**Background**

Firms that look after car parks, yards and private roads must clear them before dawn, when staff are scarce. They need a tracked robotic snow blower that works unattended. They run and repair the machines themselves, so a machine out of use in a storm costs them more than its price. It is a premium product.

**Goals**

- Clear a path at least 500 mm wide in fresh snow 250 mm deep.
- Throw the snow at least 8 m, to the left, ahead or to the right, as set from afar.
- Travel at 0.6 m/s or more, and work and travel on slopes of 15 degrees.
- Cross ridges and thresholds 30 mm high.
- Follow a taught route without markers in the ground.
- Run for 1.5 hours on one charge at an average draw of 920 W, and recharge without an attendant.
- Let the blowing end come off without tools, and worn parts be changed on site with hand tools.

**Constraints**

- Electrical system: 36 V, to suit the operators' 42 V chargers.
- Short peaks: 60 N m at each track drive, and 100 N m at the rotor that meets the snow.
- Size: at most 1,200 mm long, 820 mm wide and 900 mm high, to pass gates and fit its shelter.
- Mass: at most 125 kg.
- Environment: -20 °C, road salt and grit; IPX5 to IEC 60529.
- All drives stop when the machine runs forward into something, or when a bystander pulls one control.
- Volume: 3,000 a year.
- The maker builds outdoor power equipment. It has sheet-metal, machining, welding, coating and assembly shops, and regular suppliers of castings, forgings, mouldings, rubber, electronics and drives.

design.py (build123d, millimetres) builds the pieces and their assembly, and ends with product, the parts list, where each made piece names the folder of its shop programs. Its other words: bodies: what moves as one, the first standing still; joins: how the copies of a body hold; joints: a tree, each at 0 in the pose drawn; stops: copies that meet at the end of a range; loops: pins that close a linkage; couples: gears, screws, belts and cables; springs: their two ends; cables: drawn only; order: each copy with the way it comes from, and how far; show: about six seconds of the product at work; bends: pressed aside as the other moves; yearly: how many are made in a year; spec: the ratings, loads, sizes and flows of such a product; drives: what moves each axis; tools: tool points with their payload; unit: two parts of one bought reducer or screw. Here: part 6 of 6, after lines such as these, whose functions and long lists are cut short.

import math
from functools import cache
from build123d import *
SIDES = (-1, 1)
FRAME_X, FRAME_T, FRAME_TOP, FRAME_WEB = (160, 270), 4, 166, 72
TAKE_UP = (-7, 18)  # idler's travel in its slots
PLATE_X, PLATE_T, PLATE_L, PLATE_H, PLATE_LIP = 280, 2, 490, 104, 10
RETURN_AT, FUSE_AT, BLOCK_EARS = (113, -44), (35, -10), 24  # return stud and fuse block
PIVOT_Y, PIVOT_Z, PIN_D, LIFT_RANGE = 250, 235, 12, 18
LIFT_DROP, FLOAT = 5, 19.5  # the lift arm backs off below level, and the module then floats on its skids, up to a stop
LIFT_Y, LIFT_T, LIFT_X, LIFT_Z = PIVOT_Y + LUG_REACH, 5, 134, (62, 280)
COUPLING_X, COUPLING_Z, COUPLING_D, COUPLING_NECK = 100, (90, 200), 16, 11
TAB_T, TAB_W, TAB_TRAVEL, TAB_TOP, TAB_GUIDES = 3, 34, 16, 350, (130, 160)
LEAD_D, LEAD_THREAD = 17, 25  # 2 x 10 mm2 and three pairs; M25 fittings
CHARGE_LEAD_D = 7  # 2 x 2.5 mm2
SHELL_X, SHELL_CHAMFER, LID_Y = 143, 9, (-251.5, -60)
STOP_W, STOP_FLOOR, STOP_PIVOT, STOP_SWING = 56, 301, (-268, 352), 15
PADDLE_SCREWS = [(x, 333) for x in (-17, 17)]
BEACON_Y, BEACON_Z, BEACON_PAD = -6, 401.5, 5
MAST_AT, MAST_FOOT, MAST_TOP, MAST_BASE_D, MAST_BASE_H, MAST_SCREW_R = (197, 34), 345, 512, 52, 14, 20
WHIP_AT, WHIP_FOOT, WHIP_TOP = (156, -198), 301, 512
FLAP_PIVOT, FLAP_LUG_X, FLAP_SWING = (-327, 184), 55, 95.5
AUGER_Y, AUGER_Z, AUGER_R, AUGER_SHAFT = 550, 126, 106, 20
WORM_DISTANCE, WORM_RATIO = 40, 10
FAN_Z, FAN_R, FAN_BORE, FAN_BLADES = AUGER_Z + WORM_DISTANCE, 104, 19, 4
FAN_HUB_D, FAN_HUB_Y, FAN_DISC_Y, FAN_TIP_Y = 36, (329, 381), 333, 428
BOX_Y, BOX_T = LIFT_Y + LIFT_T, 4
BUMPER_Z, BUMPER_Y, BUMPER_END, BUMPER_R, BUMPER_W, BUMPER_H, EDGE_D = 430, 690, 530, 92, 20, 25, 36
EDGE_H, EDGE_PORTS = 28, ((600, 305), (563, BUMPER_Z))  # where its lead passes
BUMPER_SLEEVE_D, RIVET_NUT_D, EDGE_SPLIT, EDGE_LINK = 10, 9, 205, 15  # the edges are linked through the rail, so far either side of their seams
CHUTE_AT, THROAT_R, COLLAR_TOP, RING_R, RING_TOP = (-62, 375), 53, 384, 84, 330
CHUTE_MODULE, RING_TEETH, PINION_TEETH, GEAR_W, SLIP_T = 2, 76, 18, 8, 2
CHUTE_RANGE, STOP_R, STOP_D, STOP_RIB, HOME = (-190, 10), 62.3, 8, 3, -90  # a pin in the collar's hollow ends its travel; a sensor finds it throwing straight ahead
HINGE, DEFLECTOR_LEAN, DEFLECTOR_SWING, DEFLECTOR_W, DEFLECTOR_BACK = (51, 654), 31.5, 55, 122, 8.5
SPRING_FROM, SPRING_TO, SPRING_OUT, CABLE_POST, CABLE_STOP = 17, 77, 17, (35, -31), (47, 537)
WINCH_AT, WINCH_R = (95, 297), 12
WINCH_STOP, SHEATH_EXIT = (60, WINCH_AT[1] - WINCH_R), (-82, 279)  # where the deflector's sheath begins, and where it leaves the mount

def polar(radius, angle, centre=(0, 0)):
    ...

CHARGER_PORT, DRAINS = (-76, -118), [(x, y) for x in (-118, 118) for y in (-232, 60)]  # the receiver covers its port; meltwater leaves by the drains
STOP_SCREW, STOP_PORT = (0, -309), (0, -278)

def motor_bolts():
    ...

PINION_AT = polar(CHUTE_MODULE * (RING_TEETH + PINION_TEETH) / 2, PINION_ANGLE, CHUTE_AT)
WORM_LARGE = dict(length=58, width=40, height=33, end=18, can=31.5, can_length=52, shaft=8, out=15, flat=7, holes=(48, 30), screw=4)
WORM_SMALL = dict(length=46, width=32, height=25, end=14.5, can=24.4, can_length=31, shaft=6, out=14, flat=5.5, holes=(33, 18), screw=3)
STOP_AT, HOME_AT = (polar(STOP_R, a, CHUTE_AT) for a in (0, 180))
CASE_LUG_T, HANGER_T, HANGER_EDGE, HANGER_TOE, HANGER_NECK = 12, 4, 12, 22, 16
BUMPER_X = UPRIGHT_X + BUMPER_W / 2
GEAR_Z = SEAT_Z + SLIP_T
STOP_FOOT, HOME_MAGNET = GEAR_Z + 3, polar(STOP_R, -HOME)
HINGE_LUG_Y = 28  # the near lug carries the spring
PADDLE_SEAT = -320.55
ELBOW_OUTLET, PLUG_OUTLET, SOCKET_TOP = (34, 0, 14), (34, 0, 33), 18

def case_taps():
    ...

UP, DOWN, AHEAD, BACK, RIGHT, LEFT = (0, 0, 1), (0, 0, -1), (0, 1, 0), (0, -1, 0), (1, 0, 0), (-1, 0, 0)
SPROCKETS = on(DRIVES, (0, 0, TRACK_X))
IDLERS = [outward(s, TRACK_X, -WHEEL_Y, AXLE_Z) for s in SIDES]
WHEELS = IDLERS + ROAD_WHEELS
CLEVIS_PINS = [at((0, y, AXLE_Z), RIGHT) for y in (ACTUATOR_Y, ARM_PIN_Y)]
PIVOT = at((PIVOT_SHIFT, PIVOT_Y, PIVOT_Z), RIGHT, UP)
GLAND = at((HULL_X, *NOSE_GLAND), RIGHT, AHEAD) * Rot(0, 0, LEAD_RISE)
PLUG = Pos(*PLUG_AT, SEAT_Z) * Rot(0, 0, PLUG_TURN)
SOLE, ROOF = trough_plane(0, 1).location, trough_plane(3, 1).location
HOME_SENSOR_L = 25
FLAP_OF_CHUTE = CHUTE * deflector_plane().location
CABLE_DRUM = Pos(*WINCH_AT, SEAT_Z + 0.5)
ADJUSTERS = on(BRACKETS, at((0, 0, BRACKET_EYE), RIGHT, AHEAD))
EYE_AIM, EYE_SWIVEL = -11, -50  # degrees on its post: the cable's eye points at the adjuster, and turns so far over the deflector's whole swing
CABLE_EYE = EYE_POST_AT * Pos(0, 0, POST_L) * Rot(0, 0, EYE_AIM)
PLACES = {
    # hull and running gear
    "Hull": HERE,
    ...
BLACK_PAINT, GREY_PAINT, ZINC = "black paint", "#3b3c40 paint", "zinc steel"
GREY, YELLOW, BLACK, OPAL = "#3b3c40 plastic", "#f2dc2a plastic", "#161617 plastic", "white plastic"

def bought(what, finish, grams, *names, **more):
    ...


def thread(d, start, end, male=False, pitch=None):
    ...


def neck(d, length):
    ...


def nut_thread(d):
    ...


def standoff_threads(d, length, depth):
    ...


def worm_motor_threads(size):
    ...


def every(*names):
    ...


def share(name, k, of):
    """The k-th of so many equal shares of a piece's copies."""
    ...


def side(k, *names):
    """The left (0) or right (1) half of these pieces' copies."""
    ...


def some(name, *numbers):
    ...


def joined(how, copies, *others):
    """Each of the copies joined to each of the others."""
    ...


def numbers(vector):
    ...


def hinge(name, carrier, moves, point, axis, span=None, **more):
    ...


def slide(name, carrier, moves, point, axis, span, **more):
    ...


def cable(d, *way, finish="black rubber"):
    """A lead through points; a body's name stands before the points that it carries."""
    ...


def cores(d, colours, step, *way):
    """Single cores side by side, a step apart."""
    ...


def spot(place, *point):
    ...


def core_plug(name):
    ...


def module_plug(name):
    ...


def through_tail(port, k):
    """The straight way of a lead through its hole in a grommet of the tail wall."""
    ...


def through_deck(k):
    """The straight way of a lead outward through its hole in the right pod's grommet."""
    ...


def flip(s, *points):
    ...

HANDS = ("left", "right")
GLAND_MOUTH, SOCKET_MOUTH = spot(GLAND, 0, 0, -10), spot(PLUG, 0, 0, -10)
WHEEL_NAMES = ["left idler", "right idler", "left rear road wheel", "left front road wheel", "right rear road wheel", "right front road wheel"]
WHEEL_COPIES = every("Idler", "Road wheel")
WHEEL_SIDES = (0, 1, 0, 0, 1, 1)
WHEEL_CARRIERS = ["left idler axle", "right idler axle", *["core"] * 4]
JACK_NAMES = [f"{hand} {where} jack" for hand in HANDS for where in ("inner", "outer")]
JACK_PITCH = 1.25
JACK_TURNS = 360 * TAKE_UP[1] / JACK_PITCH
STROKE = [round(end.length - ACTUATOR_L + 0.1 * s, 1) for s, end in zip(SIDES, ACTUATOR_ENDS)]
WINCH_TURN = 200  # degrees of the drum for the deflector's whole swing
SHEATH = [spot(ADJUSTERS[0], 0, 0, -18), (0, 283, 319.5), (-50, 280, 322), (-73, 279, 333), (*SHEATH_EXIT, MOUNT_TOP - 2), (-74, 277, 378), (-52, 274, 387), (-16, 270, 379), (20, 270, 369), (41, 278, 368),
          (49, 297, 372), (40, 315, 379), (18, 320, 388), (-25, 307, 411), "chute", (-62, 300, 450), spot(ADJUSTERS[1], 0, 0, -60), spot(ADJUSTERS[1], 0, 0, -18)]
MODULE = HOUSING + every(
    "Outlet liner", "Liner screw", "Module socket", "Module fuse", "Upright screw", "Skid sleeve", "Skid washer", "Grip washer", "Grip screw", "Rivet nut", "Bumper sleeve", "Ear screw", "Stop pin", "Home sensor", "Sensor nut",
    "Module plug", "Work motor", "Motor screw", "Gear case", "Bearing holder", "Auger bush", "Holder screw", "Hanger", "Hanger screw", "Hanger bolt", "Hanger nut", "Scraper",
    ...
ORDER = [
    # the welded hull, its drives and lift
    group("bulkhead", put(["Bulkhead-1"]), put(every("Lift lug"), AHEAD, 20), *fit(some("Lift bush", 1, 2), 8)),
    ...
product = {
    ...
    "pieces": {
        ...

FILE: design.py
        **bought("hexagon standoff M4x10, male-female", ZINC, 3, "Plate standoff", threads=standoff_threads(4, PLATE_X - FRAME_X[1], 7)),
        **bought("hexagon standoff M4x50, male-female", ZINC, 16, "Skirt standoff", threads=standoff_threads(4, 50, 10)),
        **bought("hexagon standoff M4x75, male-female", ZINC, 24, "Fascia standoff", threads=standoff_threads(4, 75, 10)),
        **bought("flanged composite bush 12x14x7", "bronze", 3, "Lift bush"),
        **bought("flanged composite bush 20x23x16.5", "bronze", 16, "Auger bush"),
        **bought("linear actuator 24 V 2000 N, stroke 50, self-locking, with potentiometer and limit switches", "aluminium", 1050, "Lift actuator"),
        **bought("linear actuator 24 V 2000 N, stroke 50, self-locking, with potentiometer and limit switches", "stainless steel", 180, "Lift rod"),
        **bought("diaphragm grommet 42 EPDM", "black rubber", 12, "Rod boot", material="rubber EPDM"),
        **bought("shoulder screw 6x12 M5", "stainless steel", 6, "Tab screw", threads=neck(5, LIFT_T)),
        **bought("wireless charging receiver 42 V 600 W, potted", BLACK, 1100, "Charging receiver"),
        **bought("two-channel brushless controller 36 V 2 x 25 A, with brake and actuator outputs", "aluminium", 750, "Track controller"),
        **bought("navigation computer 12 V 20 W, 6 TOPS, with RTK receiver, IMU and radios", "aluminium", 800, "Computer"),
        **bought("brushless driver 36 V 60 A, potted", "aluminium", 480, "Blower driver"),
        **bought("sealed contactor 48 V 100 A, coil 12 V", BLACK, 190, "Contactor"),
        **bought("insulated terminal stud M6 100 A", BLACK, 30, "Return stud"),
        **bought("bolt-down fuse holder, two ways, with fuses 58 V 20 A and 10 A", BLACK, 40, "Charge fuse"),
        **bought("bolt-down fuse holder with fuse 58 V 5 A", BLACK, 30, "Module fuse"),
        **bought("safety edge relay 12 V for 8k2 edges, two force-guided contacts, sealed", BLACK, 90, "Edge relay"),
        **bought("Hall sensor M6 x 25, 3.3 V, sealed", "stainless steel", 6, "Home sensor", threads=[thread(6, (0, 0, 0), (0, 0, HOME_SENSOR_L), True)]),
        **bought("lithium-ion battery pack 36 V 55 Ah with protection, thermistor, heater and 80 A fuse", BLACK, 10000, "Battery"),
        **bought("keyed, latching battery plug 2 + 4 poles 80 A", "orange plastic", 60, "Battery plug"),
        **bought("elbow cable gland M25, cable 13 to 18 mm", BLACK, 35, "Nose gland", threads=neck(LEAD_THREAD, 10)),
        **bought("keyed panel socket M25, 2 + 6 poles 80 A, IP67", BLACK, 50, "Module socket", threads=[*neck(LEAD_THREAD, 10), thread(LEAD_THREAD, (0, 0, SOCKET_TOP), (0, 0, 4), True)]),
        **bought("keyed elbow plug with screw ring M25, 2 + 6 poles 80 A, IP67", BLACK, 80, "Module plug", threads=[thread(LEAD_THREAD, (0, 0, 6), (0, 0, SOCKET_TOP))]),
        **{f"{use} nut": bought(f"panel nut M{d}", "brass", round(d / 6), "nut", threads=nut_thread(d))["nut"] for use, d in (("Gland", LEAD_THREAD), ("Lamp", 12), ("Panel", 20), ("Switch", 19))},
        **bought("amber LED beacon 12 V 2 W", "#e2701a plastic", 30, "Beacon", threads=neck(12, 11)),
        **bought("LED light strip 12 V 1 W", OPAL, 3, "Light strip"),
        **bought("LED module 12 V 2 W", OPAL, 4, "Lamp module"),
        **bought("LED panel lamp M12 12 V 1 W", OPAL, 6, "Side lamp", threads=neck(12, 12)),
        **bought("camera 2 MP 120 degrees 5 V, M20 neck", BLACK, 25, "Side camera", threads=neck(20, 16)),
        **bought("stereo camera 2 x 2 MP 12 V", BLACK, 45, "Stereo camera"),
        **bought("whip antenna 900 MHz, M8 stud", BLACK, 30, "Whip antenna", threads=neck(8, 12)),
        **bought("coaxial antenna base, three screws", GREY, 45, "Mast base", threads=[thread(6, (0, 0, MAST_BASE_H), (0, 0, MAST_BASE_H + 7), True)]),
        **bought("helical RTK antenna on its mast", GREY, 90, "Mast", threads=[thread(6, (0, 0, 0), (0, 0, 8))]),
        **bought("latching push switch 19 mm 36 V 5 A", "stainless steel", 22, "Main switch", threads=neck(19, 34)),
        **bought("charging socket M20 42 V 15 A with cap", BLACK, 30, "Charge socket", threads=neck(20, 24)),
        **bought("latching lever stop switch, 2 NC 36 V 3 A", BLACK, 70, "Stop switch"),
        **bought("latching lever stop switch, 2 NC 36 V 3 A", BLACK, 15, "Stop lever", threads=[thread(3, (x, PADDLE_SEAT, z), (x, PADDLE_SEAT + 4.6, z)) for x, z in PADDLE_SCREWS]),
        **bought("brushless flat motor 36 V 1500 W 1300 rpm with Hall sensors", "aluminium", 2100, "Work motor", threads=[thread(6, (x, y, 0), (x, y, -7.9)) for x, y in motor_bolts()]),
        **bought("brushless flat motor 36 V 1500 W 1300 rpm with Hall sensors", "steel", 1300, "Work rotor"),
        **bought("spring pin ISO 8752 6x40", "blackened steel", 6, "Impeller pin"),
        **bought("spring pin ISO 8752 8x20", "stainless steel", 5, "Stop pin"),
        **bought("Oldham coupling hub 40, bore 19, 20 N m", "stainless steel", 180, "Oldham hub"),
        **bought("Oldham coupling disc 40, 20 N m", BLACK, 14, "Oldham disc", material="acetal (POM)"),
        **bought("auger worm gearbox 10:1, sealed", "aluminium", 750, "Gear case",
                 threads=[thread(8, (-CASE_LUG_T / 2, *p), (CASE_LUG_T / 2, *p)) for p in case_taps()]),
        **bought("auger worm gearbox 10:1, sealed", "steel", 560, "Worm shaft"),
        **bought("auger worm gearbox 10:1, sealed", "steel", 1800, "Auger shaft"),
        **bought("pressure-sensitive safety edge 36 mm, straight, with a lead at each end", "#3b3c40 rubber", 190, "Middle safety edge", material="rubber EPDM"),
        **bought("pressure-sensitive safety edge 36 mm, corner", "#3b3c40 rubber", 120, "Corner safety edge", material="rubber EPDM"),
        **bought("worm gear motor 24 V 30 rpm 1.8 N m with encoder", "steel", 370, "Chute motor", threads=worm_motor_threads(WORM_LARGE)),
        **bought("worm gear motor 24 V 30 rpm 1.8 N m with encoder", "steel", 20, "Chute motor shaft"),
        **bought("worm gear motor 24 V 10 rpm 1 N m with encoder", "steel", 160, "Deflector motor", threads=worm_motor_threads(WORM_SMALL)),
        **bought("worm gear motor 24 V 10 rpm 1 N m with encoder", "steel", 10, "Deflector motor shaft"),
        **bought("ribbed tube plug 25x20", GREY, 3, "Tube plug"),
        **bought("cable adjuster M6x24", "stainless steel", 5, "Cable adjuster", threads=[thread(6, (0, 0, 6), (0, 0, -10), True)]),
        **bought("shoulder spacer 5.2x9x12, neck 7x2.4", "blackened steel", 4, "Post spacer"),
        **bought("cable eye 7 mm", "stainless steel", 1, "Cable eye"),
    },
    "bodies": {
        "core": ["Hull-1"],
        **{f"{HANDS[k]} sprocket": side(k, "Gearmotor output", "Drive shaft", "Drive bearing inner ring", "Key", "Sprocket hub", "Sprocket", "Sprocket sleeve", "Sprocket ring", "Sprocket screw", "Hub washer", "Hub screw") for k in (0, 1)},
        **{name: [WHEEL_COPIES[k], *share("Wheel bearing outer ring", k, 6)] for k, name in enumerate(WHEEL_NAMES)},
        **{f"{HANDS[k]} idler axle": [f"Wheel axle-{k + 1}", f"Axle circlip-{k + 1}", *share("Wheel bearing inner ring", k, 6), *share("Axle bolt", k, 6)] for k in (0, 1)},
        **{name: [f"Jack screw-{k + 1}", f"Jack nut-{k + 1}"] for k, name in enumerate(JACK_NAMES)},
        "actuator": ["Lift actuator-1"],
        "actuator rod": ["Lift rod-1"],
        "lift arm": [*every("Lift arm", "Arm web"), *some("Lift bush", 3, 4, 5, 6), "Clevis pin-2", *some("Pin circlip", 3, 4)],
        "lift frame": [*every("Lift plate", "Pivot lug", "Tab screw", "Tab spring", "Tab shim"), *some("Lift bush", 7, 8)],
        "left tab": ["Lock tab-1"],
        "right tab": ["Lock tab-2"],
        "module": MODULE,
        "impeller": every("Work rotor", "Impeller hub", "Impeller disc", "Impeller blade", "Oldham hub", "Oldham disc", "Impeller pin", "Worm shaft"),
        "auger": every("Auger shaft", "Auger tube", "Auger spoke", "Right-hand flight", "Left-hand flight", "Shear bolt", "Shear nut"),
        "chute": every("Chute collar", "Home magnet", "Chute", "Chute screw", "Chute nut", "Bracket screw", "Bracket nut", "Deflector spring") + side(1, "Cable bracket", "Cable adjuster", "Adjuster nut"),
        "chute pinion": every("Chute motor shaft", "Chute pinion"),
        "deflector": every("Deflector", "Hinge pin", "Post screw", "Post spacer", "Post nut"),
        "cable eye": every("Cable eye"),
        "cable drum": every("Deflector motor shaft", "Cable drum", "Drum set screw"),
        "stop paddle": every("Stop lever", "Stop paddle", "Paddle screw"),
        "service flap": every("Service flap", "Flap pin") + side(1, "Flap magnet"),
    },
    "joins": [
        *joined("weld", every("Nose wall", "Tail wall", "Bulkhead", "Battery bay"), "Hull-1"), *joined("weld", every("Lift lug"), "Bulkhead-1"), ["Battery ledge-1", "Battery bay-1", "weld"],
        *joined("weld", every("Pivot lug"), "Lift plate-1"), *joined("weld", every("Lift arm"), "Arm web-1"),
        *[[bush, eye, "press"] for bush, eye in zip(every("Lift bush"), every("Lift lug", "Lift arm", "Lift arm", "Pivot lug"))],
        *[[f"Track-{k}", f"Track cord-{k}", "overmould"] for k in (1, 2)],
        *[j for k in (0, 1) for j in joined("weld", [f"Jack block-{2 * k + 1}", f"Outer plate-{k + 1}"], f"{HANDS[k].title()} track frame-1")],
        *[[f"Jack block-{2 * k}", f"Outer plate-{k}", "weld"] for k in (1, 2)],
        *[j for k in (0, 1) for j in joined("press", side(k, "Drive bearing inner ring"), f"Drive shaft-{k + 1}") + joined("press", side(k, "Shaft seal"), f"Bearing housing-{k + 1}")],
        *[j for k in range(6) for j in joined("press", share("Wheel bearing outer ring", k, 6), WHEEL_COPIES[k])],  # against the web; the axle's collar and circlip keep them there
        *joined("press", side(0, "Board standoff"), "Tray-1"), *joined("press", side(1, "Board standoff"), "Trough-1"),
        *joined("glue", every("Lid magnet")[:4], "Deck-1"), *joined("glue", every("Lid magnet")[4:], "Battery lid-1"), *[[f"Lid magnet-{k}", f"Lid magnet-{k + 4}", "magnet"] for k in range(1, 5)],
        *joined("glue", every("Battery pad", "Deck seal"), "Hull-1"), ["Lid seal-1", "Deck-1", "glue"], *joined("press", every("Left pod grommet", "Right pod grommet"), "Deck-1"),
        *joined("press", every("Tail grommet", "Fascia grommet"), "Tail wall-1"),  # their rubber is squeezed in the holes, which seals them
        ["Battery plug-1", "Battery-1", "press"],  # it is pushed in and latches
        *joined("glue", every("Light strip"), "Top shell-1"), *joined("glue", every("Left tail lens", "Right tail lens", "Reversing lens") + some("Lamp module", 1, 2, 3), "Fascia-1"),
        *joined("press", every("Flap pin"), "Service flap-1"), *joined("glue", side(0, "Flap magnet"), "Tail skirt-1"), *joined("glue", side(1, "Flap magnet"), "Service flap-1"),
        *joined("weld", every("Cheek", "Hood", "Drum front", "Heel runner", "Grip plate", "Cowl bracket"), "Trough-1"), *[[f"Grip plate-{k}", f"Cheek-{k}", "weld"] for k in (1, 2)],
        *joined("weld", every("Drum front", "Drum back"), "Drum-1", "Seat plate-1"),
        *joined("weld", every("Drum back", "Seat plate", "Coupling pin"), "Motor box-1"), ["Hood-1", "Drum front-1", "weld"],
        *joined("weld", every("Impeller disc", "Impeller blade"), "Impeller hub-1"), *joined("weld", every("Impeller blade"), "Impeller disc-1"), *[[f"Impeller pin-{k}", f"Oldham hub-{k}", "press"] for k in (1, 2)],
        *[j for k in (0, 1) for j in joined("weld", side(k, "Auger spoke"), f"Auger tube-{k + 1}")],
        *[[flight, spoke, "weld"] for k, name in enumerate(("Right-hand flight", "Left-hand flight")) for n, flight in enumerate(every(name)) for spoke in side(k, "Auger spoke")[n // 2:n // 2 + 2]],
        *[[f"Auger bush-{k}", f"Bearing holder-{k}", "press"] for k in (1, 2)], *joined("weld", every("Guard rod"), *every("Guard strap")),
        *[j for k in (0, 1) for j in joined("glue", side(k, "Side panel", "Upright panel"), f"{HANDS[k].title()} side cover-1")],
        *joined("glue", every("Headlamp lens") + some("Lamp module", 4, 5), "Brow-1"), *joined("glue", every("Tool clip"), "Top cover-1"), *joined("snap", every("Clean-out tool"), *every("Tool clip")),
        *joined("glue", every("Middle safety edge", "Corner safety edge"), "Bumper rail-1"),
        *joined("press", every("Tube plug"), "Bumper rail-1"), *joined("stake", every("Rivet nut"), "Bumper rail-1"),
        ["Stop pin-1", "Seat plate-1", "press"], ["Home magnet-1", "Chute collar-1", "glue"],
        *[[f"Axle circlip-{k}", f"Wheel axle-{k}", "snap"] for k in range(1, 7)],
        *[[clip, pin, "snap"] for k, pin in enumerate(every("Clevis pin", "Pivot shaft")) for clip in share("Pin circlip", k, 3)],
        ["Chute pinion-1", "Chute motor shaft-1", "press"],  # the shaft's flat drives it, and the ring guard keeps it on
        ["Hinge pin-1", "Deflector-1", "press"],
    ],

    "joints": [
        *[hinge(f"{HANDS[k]} track", "core", f"{HANDS[k]} sprocket", SPROCKETS[k].position, LEFT) for k in (0, 1)],
        *[hinge(name, "core", name, place.position, AHEAD, (0, JACK_TURNS), type="screw", pitch=JACK_PITCH) for name, place in zip(JACK_NAMES, PLACES["Jack screw"])],
        *[slide(f"{HANDS[k]} take-up", "core", WHEEL_CARRIERS[k], IDLERS[k].position, AHEAD, TAKE_UP, after={jack: JACK_TURNS for jack in JACK_NAMES[2 * k:2 * k + 2]},
                holds_by=[f"Axle bolt-{2 * k + 2}", f"Outer plate-{k + 1}"]) for k in (0, 1)],
        *[hinge(name, carrier, name, place.position, LEFT) for name, carrier, place in zip(WHEEL_NAMES, WHEEL_CARRIERS, WHEELS)],
        hinge("lift", "core", "lift arm", PIVOT.position, RIGHT, (-LIFT_DROP, LIFT_RANGE)),
        hinge("float", "lift arm", "lift frame", PIVOT.position, RIGHT, (0, FLOAT), holds_by="load"),  # the ground lifts the module off the arm
        hinge("actuator tilt", "core", "actuator", CLEVIS_PINS[0].position, RIGHT, (-0.2, 2.2)),
        slide("actuator stroke", "actuator", "actuator rod", CLEVIS_PINS[1].position, AHEAD, STROKE),
        *[slide(f"{HANDS[k]} tab", "lift frame", f"{HANDS[k]} tab", (SIDES[k] * COUPLING_X, LIFT_Y, TAB_GUIDES[0]), UP, (0, TAB_TRAVEL),
                holds_by=[f"Tab shim-{2 * k + 1}", f"Lock tab-{k + 1}"]) for k in (0, 1)],
        slide("coupling", "lift frame", "module", (0, BOX_Y, FAN_Z), AHEAD, (0, 30), comes_out=True, after={"left tab": TAB_TRAVEL, "right tab": TAB_TRAVEL}),
        hinge("impeller", "module", "impeller", (0, FAN_DISC_Y, FAN_Z), AHEAD),
        hinge("auger", "module", "auger", (0, AUGER_Y, AUGER_Z), LEFT),
        hinge("chute", "module", "chute", (*CHUTE_AT, GEAR_Z), UP, CHUTE_RANGE),
        hinge("chute pinion", "module", "chute pinion", (*PINION_AT, GEAR_Z), UP),
        hinge("deflector", "chute", "deflector", FLAP_OF_CHUTE.position, BACK, (0, DEFLECTOR_SWING)),
        hinge("cable eye", "deflector", "cable eye", CABLE_EYE.position, BACK),
        hinge("cable drum", "module", "cable drum", CABLE_DRUM.position, UP),
        hinge("stop paddle", "core", "stop paddle", (0, *STOP_PIVOT), LEFT, (0, STOP_SWING), holds_by=["Stop switch-1", "Stop lever-1"]),
        hinge("service flap", "core", "service flap", (0, *FLAP_PIVOT), LEFT, (0, FLAP_SWING), holds_by="hand"),  # a hand holds it open, its magnets keep it shut
    ],
    "stops": [
        *[{"joint": f"{HANDS[k]} take-up", "at": end, "between": [f"Axle bolt-{2 * k + 2}", f"Outer plate-{k + 1}"]} for k in (0, 1) for end in TAKE_UP],
        *[{"joint": f"{HANDS[k]} tab", "at": end, "between": [f"Lock tab-{k + 1}", f"Tab screw-{2 * k + 1}"]} for k in (0, 1) for end in (0, TAB_TRAVEL)],
        {"joint": "float", "at": 0, "between": ["Lift plate-1", "Lift arm-1"]},
        {"joint": "float", "at": FLOAT, "between": ["Pivot lug-1", "Nose wall-1"]},
        *[{"joint": "chute", "at": end, "between": ["Chute collar-1", "Stop pin-1"]} for end in CHUTE_RANGE],
        *[{"joint": "deflector", "at": end, "between": ["Deflector-1", "Chute-1"]} for end in (0, DEFLECTOR_SWING)],
        {"joint": "stop paddle", "at": STOP_SWING, "between": ["Stop lever-1", "Stop switch-1"]},
        {"joint": "service flap", "at": 0, "between": ["Service flap-1", "Tail skirt-1"]},
        {"joint": "service flap", "at": FLAP_SWING, "between": ["Service flap-1", "Fascia-1"]},
    ],
    "loops": [{"between": ["actuator rod", "lift arm"], "at": numbers(CLEVIS_PINS[1].position), "axis": list(RIGHT)}],
    "couples": [
        *[{"follows": name, "drive": f"{HANDS[k]} track", "between": [copy, f"Sprocket-{k + 1}"], "belt": f"Track-{k + 1}"} for name, copy, k in zip(WHEEL_NAMES, WHEEL_COPIES, WHEEL_SIDES)],
        {"follows": "auger", "drive": "impeller", "ratio": 1 / WORM_RATIO, "between": ["Auger shaft-1", "Worm shaft-1"], "unit": True},
        {"follows": "chute pinion", "drive": "chute", "ratio": -RING_TEETH / PINION_TEETH, "between": ["Chute pinion-1", "Chute collar-1"]},
        {"follows": "cable drum", "drive": "deflector", "ratio": WINCH_TURN / DEFLECTOR_SWING, "cable": True},  # the mean ratio; the wire winds on the drum
        {"follows": "cable eye", "drive": "deflector", "ratio": EYE_SWIVEL / DEFLECTOR_SWING, "cable": True},  # the taut wire keeps it in line
    ],
    "bends": [["Rod boot-1", "Lift rod-1"], *[[f"Track cord-{k}", f"Idler-{k}"] for k in (1, 2)]],  # the take-up's rear end is for a track that has worn long
    "springs": [{"copy": "Deflector spring-1", "from": ["chute", numbers(spot(FLAP_OF_CHUTE, SPRING_FROM, HINGE_LUG_Y, SPRING_OUT))], "to": ["deflector", numbers(spot(FLAP_OF_CHUTE, SPRING_TO, HINGE_LUG_Y, SPRING_OUT))]}],
    "drives": [
        *[{"joint": f"{HANDS[k]} track", "by": side(k, "Gearmotor", "Gearmotor output"), "rated": 30, "peak": 60, "speed": 390, "brake": True} for k in (0, 1)],
        # The lift, chute and deflector have no brakes but self-locking screws and worms
        {"joint": "lift", "by": ["Lift actuator-1", "Lift rod-1"], "rated": 230, "peak": 240, "speed": 4, "brake": True},
        {"joint": "impeller", "by": ["Work motor-1", "Work rotor-1"], "rated": 11, "peak": 14, "speed": 7800},
        {"joint": "chute", "by": ["Chute motor-1", "Chute motor shaft-1"], "rated": 7, "peak": 10, "speed": 40, "brake": True},
        {"joint": "deflector", "by": ["Deflector motor-1", "Deflector motor shaft-1"], "rated": 2.7, "peak": 4, "speed": 16, "brake": True},
    ],
    "tools": [{"on": "Scraper-1", "at": [0, AUGER_Y, 7], "payload_kg": 5}],  # the snow in the intake, estimated
    # Rails: 36 V from the pack (80 A fuse in the pack) to the contactor and the fuse holder, on 10 mm2. Its 10 A fuse feeds the power board, and there a 5 A fuse, the main switch and the 12 V 5 A converter.
    # The charging receiver and the socket feed the pack through its 20 A fuse, on 2.5 mm2. All returns meet on the return stud. The pack reports its charge and temperature to the computer.
    # Switched 36 V from the contactor feeds the track controller (2 x 25 A, 6 mm2) and, through the module's lead and plug (10 mm2, 80 A), the blower driver (60 A) and the 5 A module fuse.
    # That feeds the module board (2.5 A fuse, 12 V, 3.3 V; it pulses the 24 V motors). The computer keeps the sum of the drives under 75 A.
    # Track motors, their brakes and encoders, and the lift actuator hang on the track controller; the work motor and its Hall sensors on the blower driver;
    # chute and deflector motors, the chute's home sensor, headlamps and front camera on the module board; the other cameras and the antennas on the computer; beacon and lamps on the power board.
    # After each start the chute finds its sensor, and the deflector is drawn down on its stop.
    # The module's lead also carries the CAN bus, the front camera's video pair, and the loop of the three safety edges, which lie in series and end in 8k2.
    # The stop switch's two contacts and the edge relay's two lie in series with the contactor's coil, so the paddle, a pressed edge or a broken loop cuts every drive, and the brakes fall in.
    # Coloured leads and their black returns are single cores; the others are sheathed cables with all their cores. Lugs, ties and edge trims are left out
    "cables": [
        cable(6.5, (-79.5, -141, 307), (-77, -108, 305), (-46, -66, 300), (20, -46, 294), (62, -40, 266), finish="red rubber"),  # battery to contactor
        cable(6.5, (-72.5, -141, 307), (-69, -112, 305), (-40, -77, 300), (60, -72, 284), (104, -58, 256), (*RETURN_AT, 231)),  # and to the return stud
        cable(4, (-76, -141, 312), (-74, -108, 312), (-68, -60, 302), (-58, -12, 268), (-55, 8, 243), (-55, 26, 236)),  # the pack's four signal poles, to the computer
        cable(6.5, (62, -40, 261), (50, -30, 262), (38, -16, 248), (*FUSE_AT, 229), finish="red rubber"),  # battery stud to the fuses
        cable(2.5, (35, -22, 228), (26, -29, 240), (13, -33, 234), core_plug("battery"), finish="red rubber"),  # to the power board
        cable(2.5, (110, -46, 226), (98, -66, 238), (48, -68, 242), (18, -44, 238), core_plug("battery") + (0, -3, 0)),
        cable(3, core_plug("contactor"), (30, -56, 220), (53, -47, 216)),  # contactor coil
        cable(5.5, (85, -40, 260), (102, -18, 252), (109.5, 8, 218), (109.5, 8, 186), (100, -10, 130), (80, -20, 108), finish="red rubber"),  # to the track controller
        cable(5.5, (114, -41, 228), (117, -14, 238), (116.5, 8, 214), (116.5, 8, 186), (107, -14, 130), (82, -28, 108)),
        cable(6.5, (82, -40, 264), (78, -16, 284), (70, 40, 284), (66, 130, 268), (78, 188, 247), (102, 206, 237), GLAND_MOUTH + (0, 0, 3.4), finish="red rubber"),  # to the module's lead
        cable(6.5, (112, -42, 231), (104, -22, 272), (82, 40, 277), (76, 130, 260), (85, 184, 238), (105, 205, 230), GLAND_MOUTH + (0, 0, -3.4)),
        cable(4, (40, 126, 230), (44, 170, 232), (70, 208, 232), (104, 214, 232), GLAND_MOUTH + (0, 5.5, 0)),  # its CAN bus and video pair
        cable(3, (94, 114.5, 82), (98, 128, 106), (102, 140, 170), (106, 172, 216), (114, 197, 230), GLAND_MOUTH + (0, -5.5, 0)),  # the edges' loop, to the relay
        cable(4, (76, 69.5, 84), (84, 58, 110), (102, 48, 168), (112, 24, 184), (113, 16, 208), (92, 14, 236), (50, 14, 250), (0, -8, 252), (-50, -22, 250), (-86, -30, 238), core_plug("edge relay")),  # its supply and contacts
        cable(LEAD_D, spot(GLAND, *ELBOW_OUTLET), (157, 260, 261), (170, 280, 269), (181, 299, 278), "module", (188, 320, 288), (185, 341, 301), (171, 360, 316), (146, 372, 328), (124, 373, 333),
              spot(PLUG, *PLUG_OUTLET)),  # its bow lets the module lift and float
        *[cable(9, *flip(s, (62, 17, 101), (64, 30, 108), (64, 46, 110), (66, 90, 114), (60, 143, 113))) for s in SIDES],  # track motors
        cable(5, (-73, 17, 105), (-70, 29, 115), (-69, 44, 117), (-62, 80, 146), "actuator", (-19, 110, 154)),
        cable(CHARGE_LEAD_D, (*CHARGER_PORT, 62), (-76, -114, 130), (-71, -99, 205), (-54, -56, 254), (-6, 2, 266), (26, 7, 250), (35, 3, 229)),  # charging receiver
        cable(4, (42, 4, 236), (70, -8, 240), (100, -20, 232), (110, -41, 226)),  # and the chargers' return
        cable(5, core_plug("computer"), (-45, 10, 224), (-45, 26, 226)),  # computer's supply
        cable(4, core_plug("outputs"), (-65, 10, 224), (-65, 26, 226)),  # and its outputs
        cable(4, (-85, 40, 228), (-106, 30, 226), (-113, 11, 201), (-108, 2, 150), (-80, -10, 108)),  # CAN bus
        *[cable(4, *flip(s, (85, 112, 232), (106, 120, 252), (114, 125, 287), *through_deck(0), (166, 125, 302), (175, 124, 314), (190, 120, 324), (212, 114, 324), (224, 110, 313))) for s in SIDES],  # side cameras
        *[cable(3, *flip(s, (224, 100, 303), (222, 88, 303), (226, 78, 303))) for s in SIDES],  # side lamps
        *[cable(3, *flip(s, (85, 100, 232), (110, 112, 252), (120, 120, 284), *through_deck(1), (164, 120, 297), (172, 116, 313), (183, 92, 326), (195, 52, 326), (*MAST_AT, MAST_FOOT))) for s in SIDES],  # masts
        cable(3, (*WHIP_AT, 289), (157, -204, 278), (168, -222, 279), (190, -216, 283), (200, -188, 287), (200, -50, 296), (200, 60, 296), (180, 120, 292), *through_deck(2)[::-1], (119, 130, 283),
              (106, 128, 250), (85, 121, 232)),  # whip antenna
        cable(4, (*STOP_PORT, STOP_FLOOR), (-6, -278, 280), (-50, -280, 256), (-88, -281, 252), (-100, -276, 232), *through_tail(1, 0), (-102, -200, 226), (-100, -100, 226), core_plug("stop switch")),  # stop switch
        cable(4, (-24, -306, 247), (-45, -296, 244), (-88, -292, 238), (-103, -276, 235), *through_tail(1, 1), (-114, -100, 246), (-102, -6, 246), (-70, 26, 236)),  # rear camera
        cable(3, spot(PLACES["Lamp module"][1], 0, 0, -4), (144, -280, 262), (124, -290, 254), (72, -298, 232), (10, -318, 214)),  # tail lamps
        cable(3, (-10, -318, 214), (-72, -298, 226), (-130, -280, 260), spot(PLACES["Lamp module"][0], 0, 0, -4)),
        cable(3, spot(PLACES["Lamp module"][0], 10, 0, -4), (-126, -275, 240), (-112, -268, 228), *through_tail(1, 2), (-110, -200, 224), (-98, -100, 220), core_plug("tail lamps")),
        cable(4, (-26, -267, 150), (-34, -256, 154), (-58, -258, 161), (-76, -273, 161), (-96, -273, 157), *through_tail(0, 0), (-102, -200, 166), (-84, -110, 212), core_plug("main switch")),  # main switch
        cable(CHARGE_LEAD_D, (26, -277, 150), (18, -262, 145), (-4, -256, 139), (-44, -262, 139), (-72, -277, 139), (-96, -274, 143), *through_tail(0, 1), (-108, -200, 152), (-78, -116, 206), (-48, -70, 246), (4, -8, 256),
              (24, 0, 245), (33, 2, 229)),  # charging socket
        cable(3, (0, BEACON_Y, BEACON_Z - 11), (0, BEACON_Y - 3, 330), (-20, -6, 260), core_plug("beacon")),  # beacon
        *[cable(3, *flip(s, (SHELL_X - 6.4, 150, 379), (135.5, 149, 368), (128, 143, 358), (100, 122, 352), (24, 16, 354), (3, BEACON_Y + 2, 338), (3, BEACON_Y + 2, 318)), (8 * s - 8, -2, 270), core_plug(f"{HANDS[s > 0]} strip")) for s in SIDES],  # light strips
        *cores(6.5, ("black", "red"), (0, 0, 6.6), "module", SOCKET_MOUTH, (86, 369, 272), (106, 394, 267), (116, 422, 267), (116, 440, 267), (118, 490, 278),
               spot(ROOF, 118, 14, 15)),  # blower driver
        cable(4, "module", SOCKET_MOUTH + (3, 5, 0), (88, 376, 280), (106, 398, 277), (114, 422, 277), (114, 440, 277), (106, 488, 284), spot(ROOF, 100, 14, 15)),  # its CAN bus, and the video pair
        *cores(5.5, ("blue", "green", "yellow"), (0, 0, 5.6), "module", spot(ROOF, 140, 14, 15), (132, 500, 264), (117, 450, 249), (116, 380, 248), (115, 324, 246), (98, 301, 226), (66, 297, 202)),  # work motor
        cable(3, "module", spot(ROOF, 156, 14, 15), (142, 500, 256), (122, 450, 240), (117, 380, 237), (116, 324, 236.5), (100, 305, 208), (72, 300, 186)),  # its Hall sensors
        cable(6.5, "module", spot(ROOF, 53, 30, 22), spot(ROOF, 10, 30, 26), spot(ROOF, -30, 30, 23), finish="red rubber"),  # module fuse
        cable(2.5, "module", spot(ROOF, -30, 50, 23), spot(ROOF, -43, 47, 24), module_plug("supply") + (0, 4, 1), finish="red rubber"),  # module board
        cable(5, "module", spot(ROOF, 53, 62, 15), spot(ROOF, 0, 74, 14), spot(ROOF, -36, 76, 16), spot(ROOF, -52, 60, 22), module_plug("supply")),  # its return, CAN bus and video pair
        cable(3, "module", (*HOME_AT, STOP_FOOT - 2 - HOME_SENSOR_L), (-124, 382, 264), (-122, 405, 256), (-121, 434, 255), (-134, 490, 268), (-156, 555, 304), module_plug("home sensor")),  # home sensor
        cable(4, "module", module_plug("chute motor"), (-114, 490, 276), (-116, 434, 264), (-116, 330, 263), (-113, 306, 272), (-98, 299, 280)),  # chute motor
        cable(4, "module", module_plug("deflector motor"), (-121, 490, 262), (-116, 434, 246), (-116, 334, 246), (-112, 317, 246), (-90, 312, 248), (2, 313, 252), (21, 305, 268), (33, 297, 284)),  # deflector motor
        cable(3, "module", module_plug("camera"), (-47, 638, 322), (-43.3, 647, 326), (-43.3, 655, 326.5), (-41, 660, 336)),  # front camera
        cable(3, "module", module_plug("headlamps"), (-53, 637, 320), (-46.8, 647, 325.5), (-47, 656, 326), (-70, 664, 332), (-146, 669, 350)),  # headlamps
        cable(3, "module", (-146, 669, 356), (-70, 662, 368), (70, 662, 368), (146, 669, 356)),
        cable(3, "module", SOCKET_MOUTH + (6, 0, 0), (94, 372, 281), (112, 396, 280), (120, 422, 280), (119, 440, 280), (96, 478, 290), (30, 506, 284), (-120, 520, 284), (-220, 572, 296), (-268, 598, 304),
              (-286, *EDGE_PORTS[0]), (-297, 595, 312), (-299, 579, 350), (-298, 574, 398), (-297, 564, 416), (-302, 563, 428), (-311, *EDGE_PORTS[1]), (-BUMPER_X - BUMPER_W / 2, *EDGE_PORTS[1])),  # to the left safety edge
        *[cable(3, "module", *[(*polar(EDGE_LINK, a, (s * EDGE_SPLIT, BUMPER_Y + BUMPER_W / 2)), BUMPER_Z) for a in range(180, 361, 30)]) for s in SIDES],  # on to the middle one, and to the right one
        cable(1.5, "cable drum", (WINCH_AT[0], WINCH_STOP[1], 318), "module", ADJUSTERS[0].position, *SHEATH, spot(ADJUSTERS[1], 0, 0, 6), "cable eye", spot(CABLE_EYE, 13, 0, 1),
              "deflector", spot(CABLE_EYE, 0, 0, 1), finish="stainless steel"),  # deflector's wire, whose eye lies round the post
        cable(5, "module", *SHEATH),  # and its sheath
    ],
    "order": ORDER,
    "show": [
        {"move": {"lift": LIFT_RANGE, "left track": 120, "right track": 120}, "seconds": 1.2},
        {"move": {"lift": 0, "chute": -90, "deflector": 30, "left track": 240, "right track": 240}, "seconds": 1.3},
        {"light": True, "move": {"impeller": 3600, "left track": 600, "right track": 600, "chute": -180, "deflector": DEFLECTOR_SWING}, "seconds": 2, "steady": True},
        {"move": {"impeller": 7200, "left track": 960, "right track": 780, "chute": 0, "deflector": 0}, "seconds": 2, "steady": True},
    ],
    # Foam strips and grommets seal the hull's top and walls, and its floor drains; the units inside are sealed and the boards varnished. The pack's heater only keeps its cells from frost.
    "spec": {"size": [1067, 737, 711], "grams": 106000, "volts": 36, "watts": 920, "ip": 5, "run_hours": 1.5, "hot": {"Battery-1": 40},
             "loads": [{"joint": "left track", "newton_metres": 60}, {"joint": "right track", "newton_metres": 60}, {"joint": "auger", "newton_metres": 100}]},
}
